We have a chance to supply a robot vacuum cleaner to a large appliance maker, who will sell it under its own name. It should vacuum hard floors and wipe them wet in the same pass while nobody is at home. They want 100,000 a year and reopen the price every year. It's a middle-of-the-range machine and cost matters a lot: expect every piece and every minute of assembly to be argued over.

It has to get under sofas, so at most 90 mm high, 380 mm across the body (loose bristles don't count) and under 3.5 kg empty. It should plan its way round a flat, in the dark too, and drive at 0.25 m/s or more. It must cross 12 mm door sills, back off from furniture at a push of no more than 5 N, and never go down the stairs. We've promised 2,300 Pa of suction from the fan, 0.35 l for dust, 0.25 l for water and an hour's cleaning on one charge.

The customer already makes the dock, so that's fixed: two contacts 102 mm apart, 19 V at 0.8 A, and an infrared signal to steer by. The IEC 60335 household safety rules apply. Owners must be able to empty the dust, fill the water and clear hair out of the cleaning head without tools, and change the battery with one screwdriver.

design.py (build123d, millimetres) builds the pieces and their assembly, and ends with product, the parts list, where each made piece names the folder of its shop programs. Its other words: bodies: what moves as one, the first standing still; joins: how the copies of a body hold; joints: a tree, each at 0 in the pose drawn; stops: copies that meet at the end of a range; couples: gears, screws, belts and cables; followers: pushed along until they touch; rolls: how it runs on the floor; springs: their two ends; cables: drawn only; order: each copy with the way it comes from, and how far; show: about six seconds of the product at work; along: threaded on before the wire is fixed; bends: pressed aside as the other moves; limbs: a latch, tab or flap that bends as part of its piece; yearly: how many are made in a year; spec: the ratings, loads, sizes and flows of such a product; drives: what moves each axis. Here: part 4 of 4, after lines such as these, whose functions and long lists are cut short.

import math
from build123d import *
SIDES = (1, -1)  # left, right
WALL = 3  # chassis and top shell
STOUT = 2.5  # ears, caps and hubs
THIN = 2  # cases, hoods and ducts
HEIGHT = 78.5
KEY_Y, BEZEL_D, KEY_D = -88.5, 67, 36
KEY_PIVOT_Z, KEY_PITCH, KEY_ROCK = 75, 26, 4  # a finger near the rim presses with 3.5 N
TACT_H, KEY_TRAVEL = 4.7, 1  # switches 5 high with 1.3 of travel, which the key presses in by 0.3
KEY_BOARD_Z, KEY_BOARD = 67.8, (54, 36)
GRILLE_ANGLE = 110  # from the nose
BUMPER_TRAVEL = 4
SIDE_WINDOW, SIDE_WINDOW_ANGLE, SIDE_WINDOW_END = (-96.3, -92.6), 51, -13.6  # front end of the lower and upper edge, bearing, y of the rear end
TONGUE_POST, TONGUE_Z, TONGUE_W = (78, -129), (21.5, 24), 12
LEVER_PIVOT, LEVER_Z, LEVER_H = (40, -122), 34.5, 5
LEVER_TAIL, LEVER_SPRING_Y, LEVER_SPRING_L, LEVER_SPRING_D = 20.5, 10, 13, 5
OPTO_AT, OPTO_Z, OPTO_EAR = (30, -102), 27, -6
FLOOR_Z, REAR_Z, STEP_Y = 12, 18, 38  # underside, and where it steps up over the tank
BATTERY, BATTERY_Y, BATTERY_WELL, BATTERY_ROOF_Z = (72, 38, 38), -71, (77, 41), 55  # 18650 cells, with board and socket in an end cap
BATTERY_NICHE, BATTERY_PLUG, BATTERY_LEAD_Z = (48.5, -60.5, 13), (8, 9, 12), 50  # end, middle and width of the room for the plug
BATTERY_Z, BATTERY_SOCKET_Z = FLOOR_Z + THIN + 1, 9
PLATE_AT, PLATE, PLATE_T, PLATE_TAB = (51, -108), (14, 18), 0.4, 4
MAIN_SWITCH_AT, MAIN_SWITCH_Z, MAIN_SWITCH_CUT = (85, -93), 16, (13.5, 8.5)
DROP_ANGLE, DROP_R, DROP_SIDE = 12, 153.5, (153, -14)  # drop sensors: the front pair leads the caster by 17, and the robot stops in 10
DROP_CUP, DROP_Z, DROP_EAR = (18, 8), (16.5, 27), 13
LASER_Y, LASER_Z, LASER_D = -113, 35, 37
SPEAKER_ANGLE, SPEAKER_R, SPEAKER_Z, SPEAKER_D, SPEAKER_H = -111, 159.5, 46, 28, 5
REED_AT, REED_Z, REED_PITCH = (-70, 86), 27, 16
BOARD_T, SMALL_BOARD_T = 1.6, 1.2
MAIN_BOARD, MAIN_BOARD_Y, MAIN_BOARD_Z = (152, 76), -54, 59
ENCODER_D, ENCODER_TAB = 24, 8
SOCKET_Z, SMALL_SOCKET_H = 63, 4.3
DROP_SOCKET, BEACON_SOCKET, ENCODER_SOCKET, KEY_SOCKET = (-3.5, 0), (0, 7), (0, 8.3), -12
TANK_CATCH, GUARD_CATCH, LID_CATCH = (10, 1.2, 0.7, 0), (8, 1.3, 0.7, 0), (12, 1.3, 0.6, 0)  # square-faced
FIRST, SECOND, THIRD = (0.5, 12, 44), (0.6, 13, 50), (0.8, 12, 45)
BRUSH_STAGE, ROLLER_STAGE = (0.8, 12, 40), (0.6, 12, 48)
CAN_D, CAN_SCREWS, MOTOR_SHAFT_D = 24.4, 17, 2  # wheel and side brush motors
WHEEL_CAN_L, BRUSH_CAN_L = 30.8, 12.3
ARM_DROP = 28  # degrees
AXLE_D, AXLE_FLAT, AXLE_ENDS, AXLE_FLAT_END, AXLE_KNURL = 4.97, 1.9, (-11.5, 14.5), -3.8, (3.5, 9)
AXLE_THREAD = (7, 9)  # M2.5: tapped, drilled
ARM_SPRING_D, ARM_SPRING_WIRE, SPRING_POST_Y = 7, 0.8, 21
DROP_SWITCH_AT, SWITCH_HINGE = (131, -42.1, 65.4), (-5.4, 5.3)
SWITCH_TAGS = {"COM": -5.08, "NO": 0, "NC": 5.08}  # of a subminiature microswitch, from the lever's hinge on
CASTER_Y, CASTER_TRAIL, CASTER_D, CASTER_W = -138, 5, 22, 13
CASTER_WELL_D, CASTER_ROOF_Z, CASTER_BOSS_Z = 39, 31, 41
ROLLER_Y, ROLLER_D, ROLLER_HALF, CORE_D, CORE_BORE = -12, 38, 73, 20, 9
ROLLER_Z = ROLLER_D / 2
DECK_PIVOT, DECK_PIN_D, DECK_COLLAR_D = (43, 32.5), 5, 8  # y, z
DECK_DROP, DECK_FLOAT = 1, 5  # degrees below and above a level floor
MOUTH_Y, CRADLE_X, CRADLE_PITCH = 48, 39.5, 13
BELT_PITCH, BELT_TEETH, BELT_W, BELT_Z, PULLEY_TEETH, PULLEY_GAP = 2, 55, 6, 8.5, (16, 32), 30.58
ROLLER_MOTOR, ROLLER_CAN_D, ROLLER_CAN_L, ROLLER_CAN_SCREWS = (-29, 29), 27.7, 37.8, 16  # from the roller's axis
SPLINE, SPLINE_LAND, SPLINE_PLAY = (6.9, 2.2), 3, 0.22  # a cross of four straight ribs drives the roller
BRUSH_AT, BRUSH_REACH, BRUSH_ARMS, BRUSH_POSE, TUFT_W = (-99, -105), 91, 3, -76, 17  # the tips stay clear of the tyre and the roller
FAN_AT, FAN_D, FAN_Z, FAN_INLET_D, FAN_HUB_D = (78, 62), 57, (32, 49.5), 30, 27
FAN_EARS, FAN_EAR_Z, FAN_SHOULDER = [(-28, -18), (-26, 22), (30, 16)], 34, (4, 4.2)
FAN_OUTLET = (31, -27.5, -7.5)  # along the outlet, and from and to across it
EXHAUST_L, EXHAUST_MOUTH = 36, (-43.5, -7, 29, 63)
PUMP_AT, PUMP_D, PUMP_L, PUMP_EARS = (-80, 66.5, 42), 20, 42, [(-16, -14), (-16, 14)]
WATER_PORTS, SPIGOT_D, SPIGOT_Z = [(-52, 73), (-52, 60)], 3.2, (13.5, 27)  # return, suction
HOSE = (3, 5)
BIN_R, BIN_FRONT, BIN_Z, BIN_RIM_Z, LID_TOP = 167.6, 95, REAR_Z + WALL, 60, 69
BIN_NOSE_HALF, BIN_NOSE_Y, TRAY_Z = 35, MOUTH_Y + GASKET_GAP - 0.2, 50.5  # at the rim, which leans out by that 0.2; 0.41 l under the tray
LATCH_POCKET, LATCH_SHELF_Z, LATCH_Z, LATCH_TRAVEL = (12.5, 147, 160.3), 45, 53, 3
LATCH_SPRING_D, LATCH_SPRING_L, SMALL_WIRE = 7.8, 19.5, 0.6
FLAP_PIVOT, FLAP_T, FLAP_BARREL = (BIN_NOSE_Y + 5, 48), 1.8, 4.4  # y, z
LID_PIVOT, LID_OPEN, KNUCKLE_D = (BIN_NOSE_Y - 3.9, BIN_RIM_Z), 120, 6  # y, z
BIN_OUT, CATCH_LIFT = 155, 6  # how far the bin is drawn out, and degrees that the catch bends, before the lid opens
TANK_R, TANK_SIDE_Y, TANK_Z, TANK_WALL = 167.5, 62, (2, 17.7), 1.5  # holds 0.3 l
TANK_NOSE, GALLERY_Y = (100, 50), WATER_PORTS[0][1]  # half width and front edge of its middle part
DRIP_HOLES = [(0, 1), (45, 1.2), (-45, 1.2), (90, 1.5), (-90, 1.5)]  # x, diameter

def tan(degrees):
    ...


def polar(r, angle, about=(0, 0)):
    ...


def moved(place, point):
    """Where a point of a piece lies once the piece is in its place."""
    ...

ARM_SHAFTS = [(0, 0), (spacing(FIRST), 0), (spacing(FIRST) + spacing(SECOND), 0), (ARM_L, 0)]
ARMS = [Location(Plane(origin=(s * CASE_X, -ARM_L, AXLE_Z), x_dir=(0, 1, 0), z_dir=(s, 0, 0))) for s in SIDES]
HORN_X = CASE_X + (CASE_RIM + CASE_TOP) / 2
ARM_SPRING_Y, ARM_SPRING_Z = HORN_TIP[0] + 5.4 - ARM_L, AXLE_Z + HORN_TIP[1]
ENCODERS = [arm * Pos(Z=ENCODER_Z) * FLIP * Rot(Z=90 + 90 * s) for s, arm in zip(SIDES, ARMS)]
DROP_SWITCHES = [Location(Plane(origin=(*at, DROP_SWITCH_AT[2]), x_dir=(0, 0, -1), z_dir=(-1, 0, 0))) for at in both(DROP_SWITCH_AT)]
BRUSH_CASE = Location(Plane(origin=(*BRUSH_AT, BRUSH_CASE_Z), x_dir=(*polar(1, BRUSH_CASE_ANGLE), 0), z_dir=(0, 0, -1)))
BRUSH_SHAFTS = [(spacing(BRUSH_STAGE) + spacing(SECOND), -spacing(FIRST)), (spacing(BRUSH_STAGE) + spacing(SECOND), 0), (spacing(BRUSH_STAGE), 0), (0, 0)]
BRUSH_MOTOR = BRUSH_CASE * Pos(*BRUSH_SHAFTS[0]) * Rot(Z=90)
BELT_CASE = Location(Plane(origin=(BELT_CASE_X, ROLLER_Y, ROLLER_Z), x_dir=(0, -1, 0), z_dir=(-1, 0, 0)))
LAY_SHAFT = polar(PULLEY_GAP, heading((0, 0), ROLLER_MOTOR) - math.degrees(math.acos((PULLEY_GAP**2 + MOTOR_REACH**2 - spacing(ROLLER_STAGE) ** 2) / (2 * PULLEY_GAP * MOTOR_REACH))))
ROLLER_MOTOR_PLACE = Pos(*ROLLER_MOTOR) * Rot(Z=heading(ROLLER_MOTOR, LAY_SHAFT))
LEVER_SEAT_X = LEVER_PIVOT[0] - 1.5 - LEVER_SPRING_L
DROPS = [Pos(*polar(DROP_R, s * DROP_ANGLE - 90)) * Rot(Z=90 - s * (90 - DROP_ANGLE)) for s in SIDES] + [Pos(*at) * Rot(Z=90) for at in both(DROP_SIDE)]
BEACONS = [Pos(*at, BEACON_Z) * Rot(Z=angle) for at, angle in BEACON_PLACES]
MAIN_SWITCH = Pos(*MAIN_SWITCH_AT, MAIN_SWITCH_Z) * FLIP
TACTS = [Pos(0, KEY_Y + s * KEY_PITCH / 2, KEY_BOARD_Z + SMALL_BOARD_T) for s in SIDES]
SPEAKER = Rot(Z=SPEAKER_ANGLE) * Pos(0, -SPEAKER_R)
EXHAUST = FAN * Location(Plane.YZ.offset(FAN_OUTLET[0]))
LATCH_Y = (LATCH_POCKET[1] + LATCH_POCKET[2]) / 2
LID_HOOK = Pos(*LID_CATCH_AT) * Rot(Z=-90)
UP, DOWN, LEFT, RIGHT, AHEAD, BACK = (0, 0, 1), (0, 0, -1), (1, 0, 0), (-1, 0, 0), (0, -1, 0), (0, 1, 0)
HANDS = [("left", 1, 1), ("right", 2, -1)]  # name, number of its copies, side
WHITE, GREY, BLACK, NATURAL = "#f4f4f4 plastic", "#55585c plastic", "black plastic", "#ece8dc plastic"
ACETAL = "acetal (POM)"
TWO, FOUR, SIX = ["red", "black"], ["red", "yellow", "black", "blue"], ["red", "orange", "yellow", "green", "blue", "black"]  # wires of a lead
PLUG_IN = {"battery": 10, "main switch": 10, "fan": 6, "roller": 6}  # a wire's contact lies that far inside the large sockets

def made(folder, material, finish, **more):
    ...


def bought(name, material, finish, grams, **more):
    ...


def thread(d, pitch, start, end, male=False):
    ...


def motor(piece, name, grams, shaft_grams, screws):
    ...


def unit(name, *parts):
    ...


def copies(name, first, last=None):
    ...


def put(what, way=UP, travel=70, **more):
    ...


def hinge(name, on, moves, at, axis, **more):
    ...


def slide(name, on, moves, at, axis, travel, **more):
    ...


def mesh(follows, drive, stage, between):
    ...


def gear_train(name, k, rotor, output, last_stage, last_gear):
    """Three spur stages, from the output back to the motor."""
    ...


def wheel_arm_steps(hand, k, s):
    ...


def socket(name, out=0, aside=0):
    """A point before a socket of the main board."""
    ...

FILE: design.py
def cable(d, colour, *corners, to="frame", carried=1):
    """Straight runs between the corners, joined by bends of 3.3 diameters; its last points ride on the body that it goes to."""
    points = [Vector(c) for c in corners]
    ways = [(b - a).normalized() for a, b in zip(points, points[1:])]
    through = [(points[0], ways[0])]
    for corner, before, after in zip(points[1:], ways, ways[1:]):
        reach = 3.3 * d * tan(before.get_angle(after) / 2)
        through += [(corner - before * reach, before), (corner + after * reach, after)]
    through.append((points[-1], ways[-1]))
    through = [p for p, q in zip(through, through[1:]) if (p[0] - q[0]).length > 1.5] + through[-1:]
    return {"d": d, "finish": f"{colour} plastic", "through": [[to if k >= len(through) - carried else "frame", list(p), list(way)] for k, (p, way) in enumerate(through)]}


def ribbon(d, colours, *corners, **more):
    """Wires that run side by side along the same corners."""
    points = [Vector(c) for c in corners]
    ways = [(b - a).normalized() for a, b in zip(points, points[1:])]
    side = ways[0].cross(Vector(UP))
    steps = [side]
    for before, after in zip(ways, ways[1:]):
        shift = side.dot(after) / (1 + before.dot(after))
        steps.append(side - before * shift)
        side -= (before + after) * shift
    return [cable(d, colour, *[p + step * d * (k - (len(colours) - 1) / 2) for p, step in zip(points, steps + [side])], **more) for k, colour in enumerate(colours)]


def lead(name, d, colours, out, *corners, aside=0, **more):
    """The wires that leave a socket of the main board."""
    return ribbon(d, colours, socket(name, -PLUG_IN.get(name, 3), aside), socket(name, out, aside), *corners, **more)


def rise(place, at, top):
    """The last two corners of a cable that comes down into the upright socket of a small board."""
    x, y, z = moved(place, (*at, SMALL_BOARD_T + SMALL_SOCKET_H))
    return (x, y, top), (x, y, z)


def side_cables(hand, k, s):
    encoder = moved(ENCODERS[k - 1], (*ENCODER_SOCKET, SMALL_BOARD_T + SMALL_SOCKET_H))
    drops = [place * Pos(Z=DROP_Z[1]) for place in DROPS]
    tags = [(colour, side, moved(DROP_SWITCHES[k - 1], (SWITCH_TAGS[tag], -5, 0))) for colour, side, tag in (("yellow", 0.5, "COM"), ("black", -0.5, "NC"))]
    return [
        *lead(f"{hand} wheel", 0.9, SIX, 17, (s * 93, -38, 43), (s * 78.5, -38, 43), (s * 78.5, *encoder[1:]), encoder, to=f"{hand} arm"),
        *[wire for colour, side, tag in tags for wire in lead(f"{hand} lift", 0.9, [colour], 12, (s * 100, -31 + side, DROP_SWITCH_AT[2] + side), (tag[0], -31 + side, max(tag[2], 61)), tag, aside=side)],
        *lead(f"{hand} side drop", 0.9, FOUR, 14, (s * 101, -24.5, 68.5), (s * DROP_SIDE[0], -24.5, 68.5), *rise(drops[k + 1], DROP_SOCKET, 50)),
        *lead(f"{hand} front drop", 0.9, FOUR, 7, (s * 26, -104, 46), (s * 24, -125, 46), (s * 16, -135, 46), (s * 16, -147, 46), *rise(drops[k - 1], DROP_SOCKET, 46)),
        *lead(f"{hand} bump", 0.9, FOUR[:3], 6, (s * 46, -98, 48), (s * 46, -99, OPTO_Z + 2), (s * (OPTO_AT[0] + 3), -99, OPTO_Z + 2)),
        *lead(f"{hand} beacon", 0.9, FOUR, 7, (s * 80, -101, 54), *rise(BEACONS[k], BEACON_SOCKET, 54))]


def motor_tag(place, x, length):
    return moved(place, (x, 0, -length))


PIECES = {
    "Chassis": made("chassis", "PC-ABS V0", "#2b2d30 plastic"),
    "Top shell": made("top_shell", "PC-ABS", WHITE),
    "Top panel": made("top_panel", "PC-ABS", WHITE),
    "Grille": made("grille", "PC-ABS", WHITE),
    "Button bezel": made("button_bezel", "PC-ABS", WHITE),
    "Key": made("key", "PC-ABS", WHITE),
    "Bumper": made("bumper", "PC-ABS", WHITE),
    "Centre window": made("centre_window", "PC", "#08080c plastic"),
    "Left window": made("left_window", "PC", "#08080c plastic"),
    "Right window": made("right_window", "PC", "#08080c plastic"),
    "Bumper strip": made("bumper_strip", "rubber EPDM", "#d6d7d9 plastic"),
    "Bumper lever": made("bumper_lever", ACETAL, BLACK),  # carbon black, so that its flag stops infrared light
    "Lever spring": made("lever_spring", "spring steel", "steel"),
    "Gear case": made("gear_case", "ABS", GREY),
    "Left gear cover": made("left_gear_cover", "ABS", GREY),
    "Right gear cover": made("right_gear_cover", "ABS", GREY),
    "Motor pinion": made("motor_pinion", ACETAL, NATURAL),
    "First gear": made("first_gear", "PA6", NATURAL),
    "Second gear": made("second_gear", ACETAL, NATURAL),
    "Axle gear": made("axle_gear", "PA6", NATURAL),
    "Axle": made("axle", "free-cutting steel 11SMnPb30", "steel", threads=[thread(2.5, 0.45, (0, 0, AXLE_ENDS[0]), (0, 0, AXLE_ENDS[0] + AXLE_THREAD[0]))]),
    "Wheel hub": made("wheel_hub", ACETAL, GREY),
    "Tyre": made("tyre", "TPU", "black rubber"),
    "Left wheel housing": made("left_wheel_housing", "ABS", BLACK),
    "Right wheel housing": made("right_wheel_housing", "ABS", BLACK),
    "Arm spring": made("arm_spring", "spring steel", "steel"),
    "Caster fork": made("caster_fork", "PA6", BLACK),
    "Caster wheel": made("caster_wheel", "PA6", BLACK),
    "Caster stem": made("caster_stem", "cold-heading steel C10C", "zinc steel"),
    "Deck": made("deck", "ABS", GREY),
    "Guard": made("guard", "ABS", GREY),
    "Guard lip": made("guard_lip", "rubber NBR", "black rubber"),
    "Pivot cap": made("pivot_cap", ACETAL, NATURAL),
    "Belt case": made("belt_case", "ABS", GREY),
    "Belt cover": made("belt_cover", ACETAL, GREY),
    "Roller pinion": made("roller_pinion", ACETAL, NATURAL),
    "Lay gear": made("lay_gear", "PA6", NATURAL),
    "Roller pulley": made("roller_pulley", ACETAL, NATURAL),
    "Roller core": made("roller_core", "ABS", GREY),
    "Roller blade": made("roller_blade", "rubber NBR", "#c0281e plastic"),
    "Drive plug": made("drive_plug", "PA6", NATURAL),
    "Idle plug": made("idle_plug", "PA6", NATURAL),
    "Idle cap": made("idle_cap", ACETAL, GREY),
    "Felt washer": made("felt_washer", "felt", "grey felt"),
    "Brush case": made("brush_case", ACETAL, GREY),
    "Brush plate": made("brush_plate", ACETAL, GREY),
    "Brush gear": made("brush_gear", "PA6", NATURAL),
    "Brush hub": made("brush_hub", "ABS", BLACK),
    "Intake hood": made("intake_hood", "ABS", BLACK),
    "Exhaust duct": made("exhaust_duct", "ABS", BLACK),
    "Fan seal": made("fan_seal", "foam", "black rubber"),
    "Gasket": made("gasket", "foam", "black rubber"),  # this and the bin's two seals are of soft skinned polyether foam, 7 kPa as squeezed
    "Main board": made("main_board", "FR4", "green plastic"),
    "Key board": made("key_board", "FR4", "green plastic"),
    "Encoder board": made("encoder_board", "FR4", "green plastic"),
    "Drop sensor board": made("drop_board", "FR4", "green plastic"),
    "Infrared board": made("beacon_board", "FR4", "green plastic"),
    "Drop sensor cover": made("drop_cover", "ABS", BLACK),
    "Drop sensor window": made("drop_window", "PC", "clear"),
    "Counterweight": made("counterweight", "mild steel S235", "zinc steel"),
    "Charging plate": made("charging_plate", "brass C260", "nickel", set=True),
    "Battery pad": made("battery_pad", "foam", "black rubber"),
    "Battery door": made("battery_door", "PC-ABS V0", "#2b2d30 plastic"),
    "Bin": made("bin", "PC", "clear"),
    "Bin lid": made("bin_lid", "ABS", GREY),
    "Filter tray": made("filter_tray", "ABS", GREY),
    "Tray seal": made("tray_seal", "foam", "black rubber"),
    "Filter seal": made("filter_seal", "foam", "black rubber"),
    "Inlet flap": made("inlet_flap", "ABS", GREY),
    "Bin latch": made("bin_latch", ACETAL, GREY),
    "Latch spring": made("latch_spring", "stainless steel 304", "steel"),
    "Tank": made("tank", "ABS", "#1c5f86 plastic"),
    "Tank top": made("tank_top", "ABS", "#1c5f86 plastic"),
    "Port valve": made("port_valve", "silicone", "#d6d7d9 plastic"),
    "Fill plug": made("fill_plug", "silicone", "#d6d7d9 plastic"),
    "Mop cloth": made("mop_cloth", "fabric", "#c9ccd0 plastic"),

    **motor("Wheel motor", "brushed DC motor 24.4 x 30.8 with knurled shaft and rear shaft, 12 V 1.6 W, 5000 rpm, 3 mNm, stall 0.9 A", 50, 1.2, CAN_SCREWS),
    **motor("Brush motor", "flat brushed DC motor 24.4 x 12.3 with knurled shaft, 12 V 0.6 W, 7000 rpm, 0.8 mNm, stall 0.4 A", 21, 0.5, CAN_SCREWS),
    **motor("Roller motor", "brushed DC motor 27.7 x 37.8 with knurled shaft, 12 V 8 W, 9500 rpm, 8 mNm, stall 4.3 A", 73.5, 1.6, ROLLER_CAN_SCREWS),
    **unit("brushless fan motor in its blower case, 14.4 V 28 W, 20000 rpm, 2300 Pa, with driver and speed signal", ("Fan", "PBT-GF30", BLACK, 105), ("Fan impeller", "PBT-GF30", BLACK, 28)),
    **unit("laser distance scanner with motor, class 1, 5 V 1.5 W", ("Laser scanner", "PC", BLACK, 26), ("Laser scanner head", "PC", BLACK, 19)),
    **unit("microswitch 12.8 x 5.8 with hinged lever, 3 A", ("Lift switch", "PA6-GF30", BLACK, 0.6), ("Lift switch lever", "stainless spring steel 301", "steel", 0.1)),
    **unit("rectangular rocker switch 15 x 10.5, cut-out 13.5 x 8.5, 1-pole, 6 A", ("Main switch", "PA6", BLACK, 1.6), ("Main switch rocker", "PA6", "#c0281e plastic", 0.4)),
    **unit("long-travel tactile switch 6 x 6 x 5, travel 1.3, 4 N, SMD", ("Key switch", "PA6-GF30", BLACK, 0.2), ("Key switch button", "PA6", BLACK, 0.05)),
    "Battery": bought("lithium-ion battery pack 14.4 V 2.6 Ah, 8 A, four 18650 power cells with protection board, thermistor and socket", "PVC", "#2f6db5 plastic", 200),
    "Battery plug": bought("keyed angled plug, 3 poles, 7 A", "PA6", NATURAL, 1.5),
    "Pump": bought("diaphragm water pump with motor, 5 V 1 W", "PP", NATURAL, 24),
    "Hose": bought("silicone hose 3 x 5", "silicone", "#e4e6e8 plastic", 0.7, tube=HOSE[1]),
    "Speaker": bought("loudspeaker with film cone, 28 across, 8 ohm 0.5 W", "steel DC01", "zinc steel", 6),
    "Bump switch": bought("slotted optical switch with mounting ear and leads, 3.3 V 10 mA", "PC", BLACK, 0.8),
    "Bin sensor": bought("reed switch with flange and leads, pull-in 1.5 mT, 0.5 A", "ABS", BLACK, 1),
    "Encoder magnet": bought("bonded ferrite ring magnet 12 x 2 x 2.5, 8 poles", "ferrite", "#3a3a3c plastic", 1),
    "Filter": bought("pleated washable air filter 100 x 36 x 10", "card", "#fafafa plastic", 9),
    "Tuft": bought("tuft of nylon bristles, 0.2 thick", "PA6", BLACK, 0.5, flexible=True),
    "Bristle strip": bought("nylon strip brush 146 x 12", "PA6", GREY, 2.5, flexible=True),
    "Belt": bought(f"timing belt round-tooth {BELT_PITCH} mm, {BELT_W} wide, endless, {BELT_PITCH * BELT_TEETH} long, {BELT_TEETH} teeth", "rubber", "black rubber", 0.9, flexible=True),
    "Fan grommet": bought("rubber grommet 6 x 4 x 1.5", "rubber", "black rubber", 0.2),
    "Hook and loop pad": bought("self-adhesive hook and loop pad 40 x 16", "fabric", "#fafafa plastic", 0.4),
    "Hook and loop strip": bought("self-adhesive hook and loop tape 190 x 16", "fabric", "#fafafa plastic", 1.9),
    "Axle bush": bought("sintered bronze bush 5 x 9 x 5", "sintered bronze", "bronze", 1.45),
    **{name: bought(f"steel pin {size}, knurled at one end", "steel C45", "steel", grams)
       for name, size, grams in (("Gear pin", "2 x 16", 0.4), ("Lay pin", "2 x 16", 0.4), ("Caster pin", "2.5 x 20", 0.77), ("Idle pin", "3 x 12", 0.66), ("Hinge pin", "2 x 12", 0.3))},
    "Fan screw": bought("shoulder tapping screw with collar 9, shoulder 4 x 4.2, thread 2.9 x 6.5", "bolt steel 23MnB4", "zinc steel", 1.3,
                        threads=[thread(2.9, -1.3, (0, 0, -FAN_SHOULDER[1]), (0, 0, -FAN_SHOULDER[1] - 6.5), True)]),
    **{name: bought("pan head tapping screw with collar 9, 2.9 x 6.5", "bolt steel 23MnB4", "zinc steel", 0.9, threads=[thread(2.9, -1.3, (0, 0, 0), (0, 0, -6.5), True)])
       for name in ("Tongue screw", "Lever screw", "Deck stop screw", "Latch screw")},
    **{name: {"bought": size} for size, names in {
        "TAPPING 2.9x9.5": ["Shell screw", "Housing screw", "Pivot cap screw", "Belt case screw", "Pump screw", "Main board screw", "Battery door screw"],
        "TAPPING 2.9x19": ["Counterweight screw"],
        "TAPPING 2.2x9.5": ["Gear cover screw", "Belt cover screw", "Brush case screw", "Drop sensor screw"],
        "TAPPING 2.2x6.5": ["Key board screw", "Bump switch screw", "Brush screw", "Laser screw", "Infrared board screw", "Bin sensor screw"],
        "ISO7045 M2.5x5": ["Motor screw"], "ISO7045 M2.5x8": ["Wheel screw"],
        "BEARING 6800": ["Pulley bearing inner ring", "Pulley bearing outer ring"], "BEARING 683": ["Idle bearing inner ring", "Idle bearing outer ring"],
        "DIN6799 3.2": ["Caster clip"], "MAGNET 6x3": ["Bin magnet"]}.items() for name in names},
}

BODIES = {
    "frame": ["Chassis-1"],
    "bumper": ["Bumper-1", "Centre window-1", "Left window-1", "Right window-1", "Bumper strip-1"],
    **{name: members for hand, k, _ in HANDS for name, members in {
        f"{hand} bumper lever": [f"Bumper lever-{k}"],
        f"{hand} arm": [f"Gear case-{k}", f"{hand.title()} gear cover-1", f"Wheel motor-{k}", f"Encoder board-{k}", *copies("Gear cover screw", 3 * k - 2, 3 * k),
                        *[c for name in ("Motor screw", "Gear pin", "Axle bush") for c in copies(name, 2 * k - 1, 2 * k)]],
        f"{hand} rotor": [f"Wheel motor shaft-{k}", f"Motor pinion-{k}", f"Encoder magnet-{k}"],
        f"{hand} first gear": [f"First gear-{k}"],
        f"{hand} second gear": [f"Second gear-{k}"],
        f"{hand} wheel": [f"Axle-{k}", f"Axle gear-{k}", f"Wheel hub-{k}", f"Tyre-{k}", f"Wheel screw-{k}"],
        f"{hand} lift switch": [f"Lift switch lever-{k}"]}.items()},
    "caster": ["Caster fork-1", "Caster stem-1", "Caster clip-1", "Caster pin-1"],
    "caster wheel": ["Caster wheel-1"],
    "deck": ["Deck-1", "Guard-1", "Guard lip-1", "Gasket-1", "Belt case-1", "Belt cover-1", "Belt-1", "Roller motor-1", "Lay pin-1", "Idle cap-1", "Pulley bearing outer ring-1",
             "Idle bearing outer ring-1", *copies("Belt case screw", 2), *copies("Belt cover screw", 3), *copies("Motor screw", 7, 8)],
    "roller rotor": ["Roller motor shaft-1", "Roller pinion-1"],
    "lay gear": ["Lay gear-1"],
    "roller": ["Roller core-1", "Drive plug-1", "Idle plug-1", "Idle pin-1", "Roller pulley-1", "Pulley bearing inner ring-1", "Idle bearing inner ring-1",
               *copies("Roller blade", 2), *copies("Bristle strip", 2), *copies("Felt washer", 2)],
    "brush rotor": ["Brush motor shaft-1", "Motor pinion-3"],
    "brush first gear": ["First gear-3"],
    "brush second gear": ["Second gear-3"],
    "side brush": ["Brush gear-1", "Brush hub-1", "Brush screw-1", *copies("Tuft", BRUSH_ARMS)],
    "impeller": ["Fan impeller-1"],
    "laser head": ["Laser scanner head-1"],
    "bin": ["Bin-1", "Filter tray-1", "Tray seal-1", "Filter seal-1", "Filter-1", "Bin magnet-1", "Latch spring-1", *copies("Hinge pin", 3, 4)],
    "lid": ["Bin lid-1", *copies("Hinge pin", 2)],
    "flap": ["Inlet flap-1"],
    "latch": ["Bin latch-1", "Latch screw-1"],
    "key": ["Key-1"],
    "home button": ["Key switch button-1"],
    "start button": ["Key switch button-2"],
    "rocker": ["Main switch rocker-1"],
}

JOINS = [[piece, base, how] for how, base, pieces in [
    ("glue", "Top shell-1", ["Top panel-1", "Button bezel-1", *copies("Grille", 2)]),  # panel and bezel lie on adhesive tape
    ("glue", "Bumper-1", ["Centre window-1", "Left window-1", "Right window-1", "Bumper strip-1"]),
    ("solder", "Key board-1", copies("Key switch", 2)),
    *[join for hand, k, _ in HANDS for join in [
        ("press", f"Gear case-{k}", [f"Axle bush-{2 * k - 1}", *copies("Gear pin", 2 * k - 1, 2 * k)]),
        ("press", f"{hand.title()} gear cover-1", [f"Axle bush-{2 * k}"]),  # the axle gear shuts both bushes in
        ("press", f"Wheel motor shaft-{k}", [f"Motor pinion-{k}"]),
        ("glue", f"Wheel motor shaft-{k}", [f"Encoder magnet-{k}"]),
        ("glue", f"Axle-{k}", [f"Wheel screw-{k}"]),  # thread locker
        ("glue", f"Wheel motor-{k}", copies("Motor screw", 2 * k - 1, 2 * k)),  # thread locker
        ("solder", f"Wheel motor-{k}", [f"Encoder board-{k}"]),
        ("press", f"Axle-{k}", [f"Axle gear-{k}"]),
        ("overmould", f"Wheel hub-{k}", [f"Tyre-{k}"]),
        ("glue", f"{hand.title()} wheel housing-1", [f"Lift switch-{k}"])]],
    ("press", "Caster fork-1", ["Caster stem-1", "Caster pin-1"]),
    ("snap", "Caster stem-1", ["Caster clip-1"]),
    ("snap", "Deck-1", ["Guard-1"]),
    ("glue", "Deck-1", ["Gasket-1"]),
    ("glue", "Guard-1", ["Guard lip-1"]),
    ("press", "Belt case-1", ["Lay pin-1"]),
    ("glue", "Belt case-1", ["Pulley bearing outer ring-1"]),
    ("press", "Roller pulley-1", ["Pulley bearing inner ring-1"]),
    ("press", "Roller motor shaft-1", ["Roller pinion-1"]),
    ("glue", "Roller core-1", ["Drive plug-1", "Idle plug-1", *copies("Roller blade", 2), *copies("Bristle strip", 2)]),
    ("press", "Idle pin-1", ["Idle plug-1", "Idle bearing inner ring-1"]),
    ("press", "Idle cap-1", ["Idle bearing outer ring-1"]),
    ("glue", "Idle plug-1", ["Felt washer-1"]),
    ("glue", "Drive plug-1", ["Felt washer-2"]),
    ("glue", "Brush motor-1", copies("Motor screw", 5, 6)),  # thread locker
    ("glue", "Roller motor-1", copies("Motor screw", 7, 8)),  # thread locker
    ("press", "Brush motor shaft-1", ["Motor pinion-3"]),
    ("press", "Brush plate-1", copies("Gear pin", 5, 6)),
    ("glue", "Brush hub-1", copies("Tuft", BRUSH_ARMS)),
    ("glue", "Fan-1", ["Exhaust duct-1", "Fan seal-1"]),
    ("glue", "Intake hood-1", ["Gasket-2"]),
    ("press", "Pump-1", copies("Hose", 2)),
    ("press", "Chassis-1", copies("Hose", 2)),
    ("glue", "Chassis-1", ["Speaker-1", "Battery pad-1"]),
    ("press", "Battery-1", ["Battery plug-1"]),  # held by its contacts, and pulled off by hand
    ("stake", "Chassis-1", copies("Charging plate", 2)),  # their tabs are folded over
    ("snap", "Chassis-1", ["Main switch-1", "Tank-1"]),  # the tank comes off when its two buttons are pinched
    *[("glue", f"Drop sensor cover-{k}", copies("Drop sensor window", 2 * k - 1, 2 * k)) for k in range(1, len(DROPS) + 1)],
    ("press", "Bin lid-1", copies("Hinge pin", 2)),
    ("press", "Bin-1", copies("Hinge pin", 3, 4)),
    ("glue", "Bin-1", ["Bin magnet-1"]),
    ("glue", "Filter tray-1", ["Tray seal-1", "Filter seal-1"]),
    ("weld", "Tank-1", ["Tank top-1"]),  # by ultrasound
    ("press", "Tank top-1", [*copies("Port valve", 2), "Fill plug-1"]),  # each is buttoned in by its bead, and the plug is pulled out to fill
    ("glue", "Tank-1", ["Hook and loop strip-1", *copies("Hook and loop pad", 3)]),
    ("sew", "Mop cloth-1", ["Hook and loop strip-1", *copies("Hook and loop pad", 3)]),  # only the loop half is sewn on: the cloth peels off
] for piece in pieces]

# Silicone grease with PTFE goes on at assembly: on all gear pins and gear teeth (not the belt), and on the caster's stem and thrust face.
JOINTS = [
    *[joint for (hand, k, s), arm, switch in zip(HANDS, ARMS, DROP_SWITCHES) for joint in [
        hinge(f"{hand} arm", "frame", f"{hand} arm", moved(arm, (0, 0, 0)), RIGHT, range=[0, ARM_DROP], lifted=True),
        *[hinge(f"{hand} {part}", f"{hand} arm", f"{hand} {part}", moved(arm, (*at, 6)), LEFT) for part, at in zip(("rotor", "first gear", "second gear", "wheel"), ARM_SHAFTS)],
        hinge(f"{hand} lift switch", "frame", f"{hand} lift switch", moved(switch, (*SWITCH_HINGE, 0)), LEFT, range=[0, 10.5]),
        hinge(f"{hand} bumper lever", "frame", f"{hand} bumper lever", (s * LEVER_PIVOT[0], LEVER_PIVOT[1], LEVER_Z), (0, 0, s), range=[0, 6])]],
    slide("bumper", "frame", "bumper", (0, TONGUE_POST[1], TONGUE_Z[0]), BACK, BUMPER_TRAVEL),  # its slots also let it turn a little under a glancing blow
    hinge("caster swivel", "frame", "caster", (0, CASTER_Y, CASTER_ROOF_Z), UP),  # greased
    hinge("caster wheel", "caster", "caster wheel", (0, CASTER_Y + CASTER_TRAIL, CASTER_D / 2), LEFT),
    hinge("deck", "frame", "deck", (0, *DECK_PIVOT), RIGHT, range=[-DECK_DROP, DECK_FLOAT], lifted=True, holds_by="load"),  # its weight presses the bristles on the floor
    *[hinge(part, "deck", part, moved(BELT_CASE, (*at, 0)), LEFT) for part, at in (("roller", (0, 0)), ("lay gear", LAY_SHAFT), ("roller rotor", ROLLER_MOTOR))],
    *[hinge(part, "frame", part, moved(BRUSH_CASE, (*at, 6)), UP) for part, at in zip(("brush rotor", "brush first gear", "brush second gear", "side brush"), BRUSH_SHAFTS)],
    hinge("fan", "frame", "impeller", (*FAN_AT, FAN_Z[0]), UP),
    hinge("laser", "frame", "laser head", (0, LASER_Y, LASER_Z + 8), UP),
    slide("bin", "frame", "bin", (0, BIN_FRONT, BIN_Z), BACK, BIN_OUT, comes_out=True, after={"latch": LATCH_TRAVEL}),
    slide("latch", "bin", "latch", (0, LATCH_Y, LATCH_Z), DOWN, LATCH_TRAVEL),
    hinge("flap", "bin", "flap", (0, *FLAP_PIVOT), LEFT, range=[0, 90], holds_by="load"),
    hinge("lid", "bin", "lid", (0, *LID_PIVOT), LEFT, range=[0, LID_OPEN], after={"latch": LATCH_TRAVEL, "bin": BIN_OUT, "lid catch": CATCH_LIFT}, holds_by="hand"),  # open, it lies past centre on its heel
    hinge("key", "frame", "key", (0, KEY_Y, KEY_PIVOT_Z), LEFT, range=[-KEY_ROCK, KEY_ROCK], holds_by="hand"),  # the two switches centre it
    *[slide(name, "frame", name, moved(place, (0, 0, 3)), DOWN, KEY_TRAVEL) for name, place in zip(("home button", "start button"), TACTS)],
    hinge("main switch", "frame", "rocker", moved(MAIN_SWITCH, (0, 0, 0.75)), AHEAD, range=[0, 22], holds_by=["Main switch-1", "Main switch rocker-1"]),
]

ORDER = [
    put("Chassis-1"), put(copies("Charging plate", 2), DOWN, 20), put(["Main switch-1", "Main switch rocker-1"], DOWN, 30), put("Battery pad-1", DOWN),
    {"group": "caster", "steps": [put("Caster fork-1"), put("Caster stem-1", DOWN, 40), put("Caster wheel-1", DOWN, 30), put("Caster pin-1", LEFT, 35)]},
    put("@caster", DOWN, 50), put("Caster clip-1", RIGHT, 10),
    *[{"group": f"drop cover {k}", "steps": [put(f"Drop sensor cover-{k}"), put(copies("Drop sensor window", 2 * k - 1, 2 * k), DOWN, 10)]} for k in range(1, len(DROPS) + 1)],
    *[put(f"@drop cover {k}") for k in range(1, len(DROPS) + 1)], put(copies("Drop sensor board", 4)), put(copies("Drop sensor screw", 4)),
    {"group": "brush plate", "steps": [put("Brush plate-1"), put(copies("Gear pin", 5, 6), UP, 20)]},
    {"group": "brush drive", "steps": [
        put("Brush case-1"), put(["Brush motor-1", "Brush motor shaft-1"], UP, 25), put(copies("Motor screw", 5, 6), DOWN, 25), put("Motor pinion-3", DOWN, 20),
        put("First gear-3", DOWN, 25), put("Brush gear-1", DOWN, 25), put("Second gear-3", DOWN, 40), put("@brush plate", DOWN, 40)]},
    put("@brush drive"), put(copies("Brush case screw", 3)),
    {"group": "roller motor", "steps": [put(["Roller motor-1", "Roller motor shaft-1"]), put("Roller pinion-1", RIGHT, 15)]},
    {"group": "belt drive", "steps": [
        put("Belt case-1"), put("Lay pin-1", RIGHT, 25), put(["Pulley bearing inner ring-1", "Pulley bearing outer ring-1"], RIGHT, 25),
        put("@roller motor", LEFT, 25), put(copies("Motor screw", 7, 8), RIGHT, 25), put("Lay gear-1", RIGHT, 25), put("Roller pulley-1", RIGHT, 30),
        put("Belt-1", RIGHT, 20), put("Belt cover-1", RIGHT, 15), put(copies("Belt cover screw", 3), RIGHT, 20)]},
    {"group": "deck", "steps": [put("Deck-1"), put("@belt drive", RIGHT, 50), put(copies("Belt case screw", 2), RIGHT, 35), put("Gasket-1", BACK, 15)]},
    put("@deck"), put(copies("Pivot cap", 2)), put(copies("Pivot cap screw", 4) + copies("Deck stop screw", 2)),
    *[step for hand in HANDS for step in wheel_arm_steps(*hand)],
    {"group": "fan", "steps": [put(["Fan-1", "Fan impeller-1"]), put(copies("Fan grommet", 3), UP, 25), put("Fan seal-1", UP, 15), put("Exhaust duct-1", (*polar(1, GRILLE_ANGLE - 90), 0), 15)]},
    put("@fan"), put(copies("Fan screw", 3)),
    {"group": "intake", "steps": [put("Intake hood-1"), put("Gasket-2", BACK, 15)]}, put("@intake", UP, 30),
    put("Pump-1"), put(copies("Pump screw", 2)), put(copies("Hose", 2), in_place="threaded"),  # each hose is bent and pushed on at both ends
    put(["Speaker-1", "Bin sensor-1"]), put(copies("Bin sensor screw", 2)),
    put(copies("Bump switch", 2)), put(copies("Bump switch screw", 2)),
    {"group": "bumper", "steps": [
        put("Bumper-1"), put("Centre window-1", AHEAD, 15), put("Left window-1", (*polar(1, SIDE_WINDOW_ANGLE - 90), 0), 40),
        put("Right window-1", (*polar(1, -SIDE_WINDOW_ANGLE - 90), 0), 40), put("Bumper strip-1", AHEAD, 180)]},
    put("@bumper"), put(copies("Tongue screw", 2)),
    put(copies("Bumper lever", 2)), put(copies("Lever screw", 2)), put(copies("Lever spring", 2)),
    put(copies("Counterweight", 2)), put(copies("Counterweight screw", 4)),
    put(["Laser scanner-1", "Laser scanner head-1"]), put(copies("Laser screw", 4)),
    put(copies("Infrared board", 3)), put(copies("Infrared board screw", 3)),
    put("Main board-1"), put(copies("Main board screw", 4)),
    {"group": "tray", "steps": [put("Filter tray-1"), put(["Tray seal-1", "Filter seal-1"], UP, 15)]},
    {"group": "bin", "steps": [
        put("Bin-1"), put(["Bin magnet-1", "Inlet flap-1", "Latch spring-1"]), put("Hinge pin-3", LEFT, 20), put("Hinge pin-4", RIGHT, 20),
        put("Bin latch-1", UP, 40), put("Latch screw-1", DOWN, 40), put("@tray", UP, 40), put("Filter-1", UP, 30),
        put("Bin lid-1", UP, 30), put("Hinge pin-1", LEFT, 20), put("Hinge pin-2", RIGHT, 20)]},
    put("@bin", BACK, BIN_OUT),
    {"group": "key board", "steps": [put("Key board-1"), *[put([f"Key switch-{k}", f"Key switch button-{k}"], UP, 10) for k in (1, 2)]]},
    {"group": "top", "steps": [
        put("Top shell-1"), *[put(f"Grille-{k}", (*polar(1, s * GRILLE_ANGLE - 90), 0), 15) for _, k, s in HANDS],
        put("@key board", DOWN, 20), put(copies("Key board screw", 2), DOWN, 20), put("Key-1", UP, 15), put("Button bezel-1", UP, 15), put("Top panel-1", UP, 15)]},
    put("@top"), put(copies("Shell screw", 6), DOWN),  # the keys' lead is plugged in while the shell is held 100 above its seat
    {"group": "battery", "steps": [put("Battery-1"), put("Battery plug-1", LEFT, 10)]},  # the lead's loop lets the plug come out of the well
    put("@battery", DOWN), put("Battery door-1", DOWN, 20), put(copies("Battery door screw", 2), DOWN, 20),
    {"group": "idle end", "steps": [put("Idle cap-1"), put(["Idle bearing inner ring-1", "Idle bearing outer ring-1"], RIGHT, 15)]},
    {"group": "roller", "steps": [
        put("Roller core-1"), put(copies("Roller blade", 2) + copies("Bristle strip", 2), LEFT, 160), put("Idle plug-1", LEFT, 20), put("Drive plug-1", RIGHT, 20),
        put("Idle pin-1", LEFT, 20), put("Felt washer-1", LEFT, 15), put("Felt washer-2", RIGHT, 20), put("@idle end", LEFT, 15)]},
    {"put": ["@roller"], "turn": {"at": (-ROLLER_HALF - 4 - SPLINE_LAND / 2, ROLLER_Y, ROLLER_Z), "axis": BACK, "angle": 8}, "path": [(7, 0, -1), (0, 0, -45)]},
    {"group": "guard", "steps": [put("Guard-1"), put("Guard lip-1", DOWN, 15)]}, put("@guard", DOWN, 40),
    {"group": "side brush", "steps": [put("Brush hub-1"), put(copies("Tuft", BRUSH_ARMS), UP, 15)]}, put("@side brush", DOWN, 20), put("Brush screw-1", DOWN, 20),
    {"group": "tank", "steps": [
        put("Tank-1"), put("Tank top-1", UP, 30), put([*copies("Port valve", 2), "Fill plug-1"], UP, 15), put(["Hook and loop strip-1", *copies("Hook and loop pad", 3)], DOWN, 15), put("Mop cloth-1", DOWN, 15)]},
    put("@tank", DOWN, 30),
]

# Supply rails
#   Battery    14.4 V (12 to 16.8), 8 A at most: pack, 6 A fuse, main switch, then all drivers. 4.4 A at work, 5.7 A with the roller jammed
#   Dock       19 V 0.8 A from the two plates, through a diode, to the MAX1873T charger: 16.8 V within 0.75%, 0.74 A. It feeds the pack through the fuse,
#              with the main switch on or off, and starts by itself on a flat pack; the processor turns it down or off by the pack's voltage and thermistor
#   5 V        1.5 A from the step-down converter, which the pack or the dock feeds through a diode each, and which stops under 12 V: pump, speaker amplifier,
#              and over a switch the laser and the lamps of the bump switches
#   3.3 V      0.7 A from the regulator: processor, mapping and Wi-Fi module, gyro, small boards
# Loads and inputs, each on the socket and cable of its name
#   wheels         a DRV8870 bridge each, limited to 1.1 A; the same cable brings back both Hall signals
#   roller         a DRV8870 bridge limited to 2.2 A, on 3 A contacts; its shunt senses a jam
#   side brush     0.56 A at stall: low-side switch with flyback diode; a shunt senses a jam, and a 0.14 A resettable fuse saves the motor
#   pump           0.2 A: low-side switch with flyback diode
#   fan            2.3 A on 3 A contacts, its own driver; speed demand and speed signal
#   laser          0.3 A, serial line to the mapping module; speaker: amplifier
#   lift, bump, drop, beacon, bin, keys: inputs of the processor. The main switch cuts the motor rail; a lift switch (COM and NC) opens at full drop and stops the wheels.
CABLES = [
    *[c for hand in HANDS for c in side_cables(*hand)],
    *lead("battery", 1.9, FOUR[:3], 22, socket("battery", 22)[:2] + (BATTERY_LEAD_Z,), socket("battery")[:2] + (BATTERY_LEAD_Z,), (58, BATTERY_NICHE[1], BATTERY_LEAD_Z),
          *[((BATTERY[0] + BATTERY_PLUG[0]) / 2, BATTERY_NICHE[1], z) for z in (BATTERY_LEAD_Z, BATTERY_Z + BATTERY_SOCKET_Z + BATTERY_PLUG[2] / 2)]),
    *[wire for x, aside in ((0, -2), (5, 2)) for wire in
      lead("main switch", 1.6, ["red"], MAIN_SWITCH_AT[0] + x - MAIN_BOARD[0] / 2, (MAIN_SWITCH_AT[0] + x, MAIN_SWITCH_AT[1], 48), moved(MAIN_SWITCH, (x, 0, -16.5)), aside=aside)],
    *lead("dock", 1.2, ["red"], 6, (PLATE_AT[0], PLATE_AT[1] + 7, 30), (PLATE_AT[0], PLATE_AT[1] + 7, FLOOR_Z + WALL + PLATE_T), aside=1),
    *lead("dock", 1.2, ["black"], 5, (52, -95.5, 21), (-40, -95.5, 21), (-PLATE_AT[0], PLATE_AT[1] + 7, 21), (-PLATE_AT[0], PLATE_AT[1] + 7, FLOOR_Z + WALL + PLATE_T), aside=-1),
    *lead("centre beacon", 0.9, FOUR, 7, (-54, -104, 54), (-40, -120, 54), *rise(BEACONS[0], BEACON_SOCKET, 54)),
    *lead("laser", 1, FOUR, 12, (-88, -91, 48), (-40, LASER_Y, LASER_Z + 8.5), (-LASER_D / 2 - 0.5, LASER_Y, LASER_Z + 8.5)),
    *[wire for s, colour in zip(SIDES, TWO) for tag in [motor_tag(BRUSH_MOTOR, s * ENCODER_TAB, BRUSH_CAN_L + 2.4)] for wire in lead("side brush", 1.2, [colour], 11 + s, (-87 - s, *tag[1:]), tag, aside=s)],
    *[wire for s, colour in zip(SIDES, TWO) for tag in [motor_tag(BELT_CASE * ROLLER_MOTOR_PLACE, s * 11, ROLLER_CAN_L + 3.7)] for wire in lead("roller", 1.5, [colour], 10, (-28 + 1.25 * s, *tag[1:]), tag, aside=1.25 * s, to="deck")],
    *lead("fan", 1.3, FOUR, 12, (FAN_AT[0], 27, 58), (FAN_AT[0], 27, FAN_Z[0] - 2.5), (FAN_AT[0], FAN_AT[1] - FAN_HUB_D / 2, FAN_Z[0] - 2.5)),
    *lead("pump", 1.1, TWO, 5, (-52, 0, 68), (-52, 42, 68), (-130, 48, 50), (-130, *PUMP_AT[1:]), (PUMP_AT[0] - PUMP_L, *PUMP_AT[1:])),
    *lead("speaker", 0.9, TWO, 5, (-62, 0, 68), (-62, 38, 68), moved(SPEAKER, (0, 25, SPEAKER_Z + 10)), moved(SPEAKER, (0, 14, SPEAKER_Z + 4)), moved(SPEAKER, (0, SPEAKER_H, SPEAKER_Z + 4))),
    *lead("bin", 0.9, TWO, 5, (-42, 0, 68), (-43, 50, 68), (-44, REED_AT[1] + 4, REED_Z + 3), (REED_AT[0] + 11, REED_AT[1] + 4, REED_Z + 3)),
    *lead("keys", 0.9, FOUR, 48, (4, 32, SOCKET_Z + 2), (4, -30, KEY_BOARD_Z), (KEY_SOCKET, -52, KEY_BOARD_Z), (KEY_SOCKET, -60, KEY_BOARD_Z),  # its loop, 170 long, lies over the deck
          *[(KEY_SOCKET, y, KEY_BOARD_Z + 2.7) for y in (-66, KEY_Y + KEY_BOARD[1] / 2 - 1)]),
]

product = {
    "name": "Robot vacuum cleaner with mop",
    "yearly": 100000,
    "pieces": PIECES,
    "bodies": BODIES,
    "joins": JOINS,
    "joints": JOINTS,
    "limbs": [{"name": "lid catch", "of": "Bin lid-1", "at": moved(LID_HOOK, (-LID_CATCH[1] / 2, 0, LID_TOP - STOUT)), "axis": LEFT, "range": [0, CATCH_LIFT],
               "box": [moved(LID_HOOK, (1.5, -LID_CATCH[0] / 2 - 1, TRAY_Z)), moved(LID_HOOK, (-3, LID_CATCH[0] / 2 + 1, LID_TOP - STOUT))]}],

    "stops": [
        *[{"joint": f"{hand} arm", "at": at, "between": [piece, f"{hand.title()} wheel housing-1"]} for hand, k, _ in HANDS for at, piece in ((0, f"Gear case-{k}"), (ARM_DROP, f"{hand.title()} gear cover-1"))],
        *[{"joint": "bumper", "at": at, "between": ["Bumper-1", "Chassis-1"]} for at in (0, BUMPER_TRAVEL)],
        {"joint": "deck", "at": -DECK_DROP, "between": ["Deck-1", "Chassis-1"]}, {"joint": "deck", "at": DECK_FLOAT, "between": ["Deck-1", "Deck stop screw-1"]},
        {"joint": "lid", "at": LID_OPEN, "between": ["Bin lid-1", "Bin-1"]},
        {"joint": "latch", "at": 0, "between": ["Latch screw-1", "Bin-1"]}, {"joint": "latch", "at": LATCH_TRAVEL, "between": ["Bin latch-1", "Bin-1"]}],
    "couples": [
        *[couple for hand, k, _ in HANDS for couple in gear_train(hand, k, f"{hand} rotor", f"{hand} wheel", THIRD, f"Axle gear-{k}")],
        *gear_train("brush", 3, "brush rotor", "side brush", BRUSH_STAGE, "Brush gear-1"),
        {"follows": "lay gear", "drive": "roller", "between": ["Lay gear-1", "Roller pulley-1"], "belt": "Belt-1"},
        mesh("roller rotor", "lay gear", ROLLER_STAGE, ["Roller pinion-1", "Lay gear-1"])],
    "followers": [
        *[{"joint": f"{hand} bumper lever", "between": [f"Bumper lever-{k}", "Bumper-1"], "toward": -1} for hand, k, _ in HANDS],
        *[{"joint": f"{hand} lift switch", "between": [f"Lift switch lever-{k}", f"{hand.title()} gear cover-1"], "toward": -1} for hand, k, _ in HANDS],
        *[{"joint": name, "between": [f"Key switch button-{k}", "Key-1"], "toward": -1} for k, name in ((1, "home button"), (2, "start button"))]],
    "springs": [
        *[{"copy": f"Arm spring-{k}", "from": [f"{hand} arm", (s * HORN_X, ARM_SPRING_Y, ARM_SPRING_Z)], "to": ["frame", (s * HORN_X, SPRING_POST_Y, ARM_SPRING_Z)]} for hand, k, s in HANDS],
        *[{"copy": f"Lever spring-{k}", "from": ["frame", (s * LEVER_SEAT_X, LEVER_PIVOT[1] + LEVER_SPRING_Y, LEVER_Z)],
           "to": [f"{hand} bumper lever", (s * (LEVER_SEAT_X + LEVER_SPRING_L), LEVER_PIVOT[1] + LEVER_SPRING_Y, LEVER_Z)]} for hand, k, s in HANDS],
        {"copy": "Latch spring-1", "from": ["bin", (0, LATCH_Y, LATCH_SHELF_Z + THIN)], "to": ["latch", (0, LATCH_Y, LATCH_SHELF_Z + THIN + LATCH_SPRING_L)]}],
    "bends": [["Gasket-1", "Bin-1"]],
    "rolls": {"along": AHEAD, "wheels": [["left wheel", "Tyre-1"], ["right wheel", "Tyre-2"], ["caster wheel", "Caster wheel-1"]]},
    "drives": [
        *[{"joint": f"{hand} wheel", "by": [f"Wheel motor-{k}", f"Wheel motor shaft-{k}"], "rated": 0.11, "peak": 0.4, "speed": 510} for hand, k, _ in HANDS],
        {"joint": "roller", "by": ["Roller motor-1", "Roller motor shaft-1"], "rated": 0.05, "peak": 0.14, "speed": 6600},
        {"joint": "side brush", "by": ["Brush motor-1", "Brush motor shaft-1"], "rated": 0.025, "peak": 0.08, "speed": 890},
        {"joint": "fan", "by": ["Fan-1", "Fan impeller-1"], "rated": 0.01, "peak": 0.015, "speed": 120000},
        {"joint": "laser", "by": ["Laser scanner-1", "Laser scanner head-1"], "rated": 0.001, "peak": 0.003, "speed": 2160}],
    "cables": CABLES,
    "order": ORDER,
    "show": [
        {"move": {"roll": 450, "side brush": 1800, "roller": 3600, "fan": 7200, "laser": 2880}, "seconds": 3, "steady": True},
        {"move": {"bumper": BUMPER_TRAVEL, "deck": DECK_FLOAT / 2, "side brush": 2160, "roller": 4320, "fan": 8640, "laser": 3600}, "seconds": 0.6, "steady": True},
        {"move": {"roll": 150, "bumper": 0, "deck": 0, "caster swivel": 180, "side brush": 3600, "roller": 7200, "fan": 14400, "laser": 5760}, "seconds": 2.4, "steady": True}],
    "spec": {"size": [340, 340, HEIGHT], "grams": 2950, "volts": 14.4, "flows": [
        {"of": "air", "bar": 0.023, "in": (0, MOUTH_Y - 10, DECK_PIVOT[1]), "out": moved(EXHAUST, (sum(FAN_OUTLET[1:]) / 2, sum(FAN_Z) / 2, EXHAUST_L - 3)), "open": {"flap": 60}},
        {"of": "water", "in": (*WATER_PORTS[1], TANK_Z[0] + TANK_WALL + 2), "out": (PUMP_AT[0] + 9, WATER_PORTS[1][1], PUMP_AT[2])},
        {"of": "water", "in": (PUMP_AT[0] + 9, WATER_PORTS[0][1], PUMP_AT[2]), "out": (DRIP_HOLES[-1][0], GALLERY_Y, TANK_Z[0] + TANK_WALL / 2)}]},
}
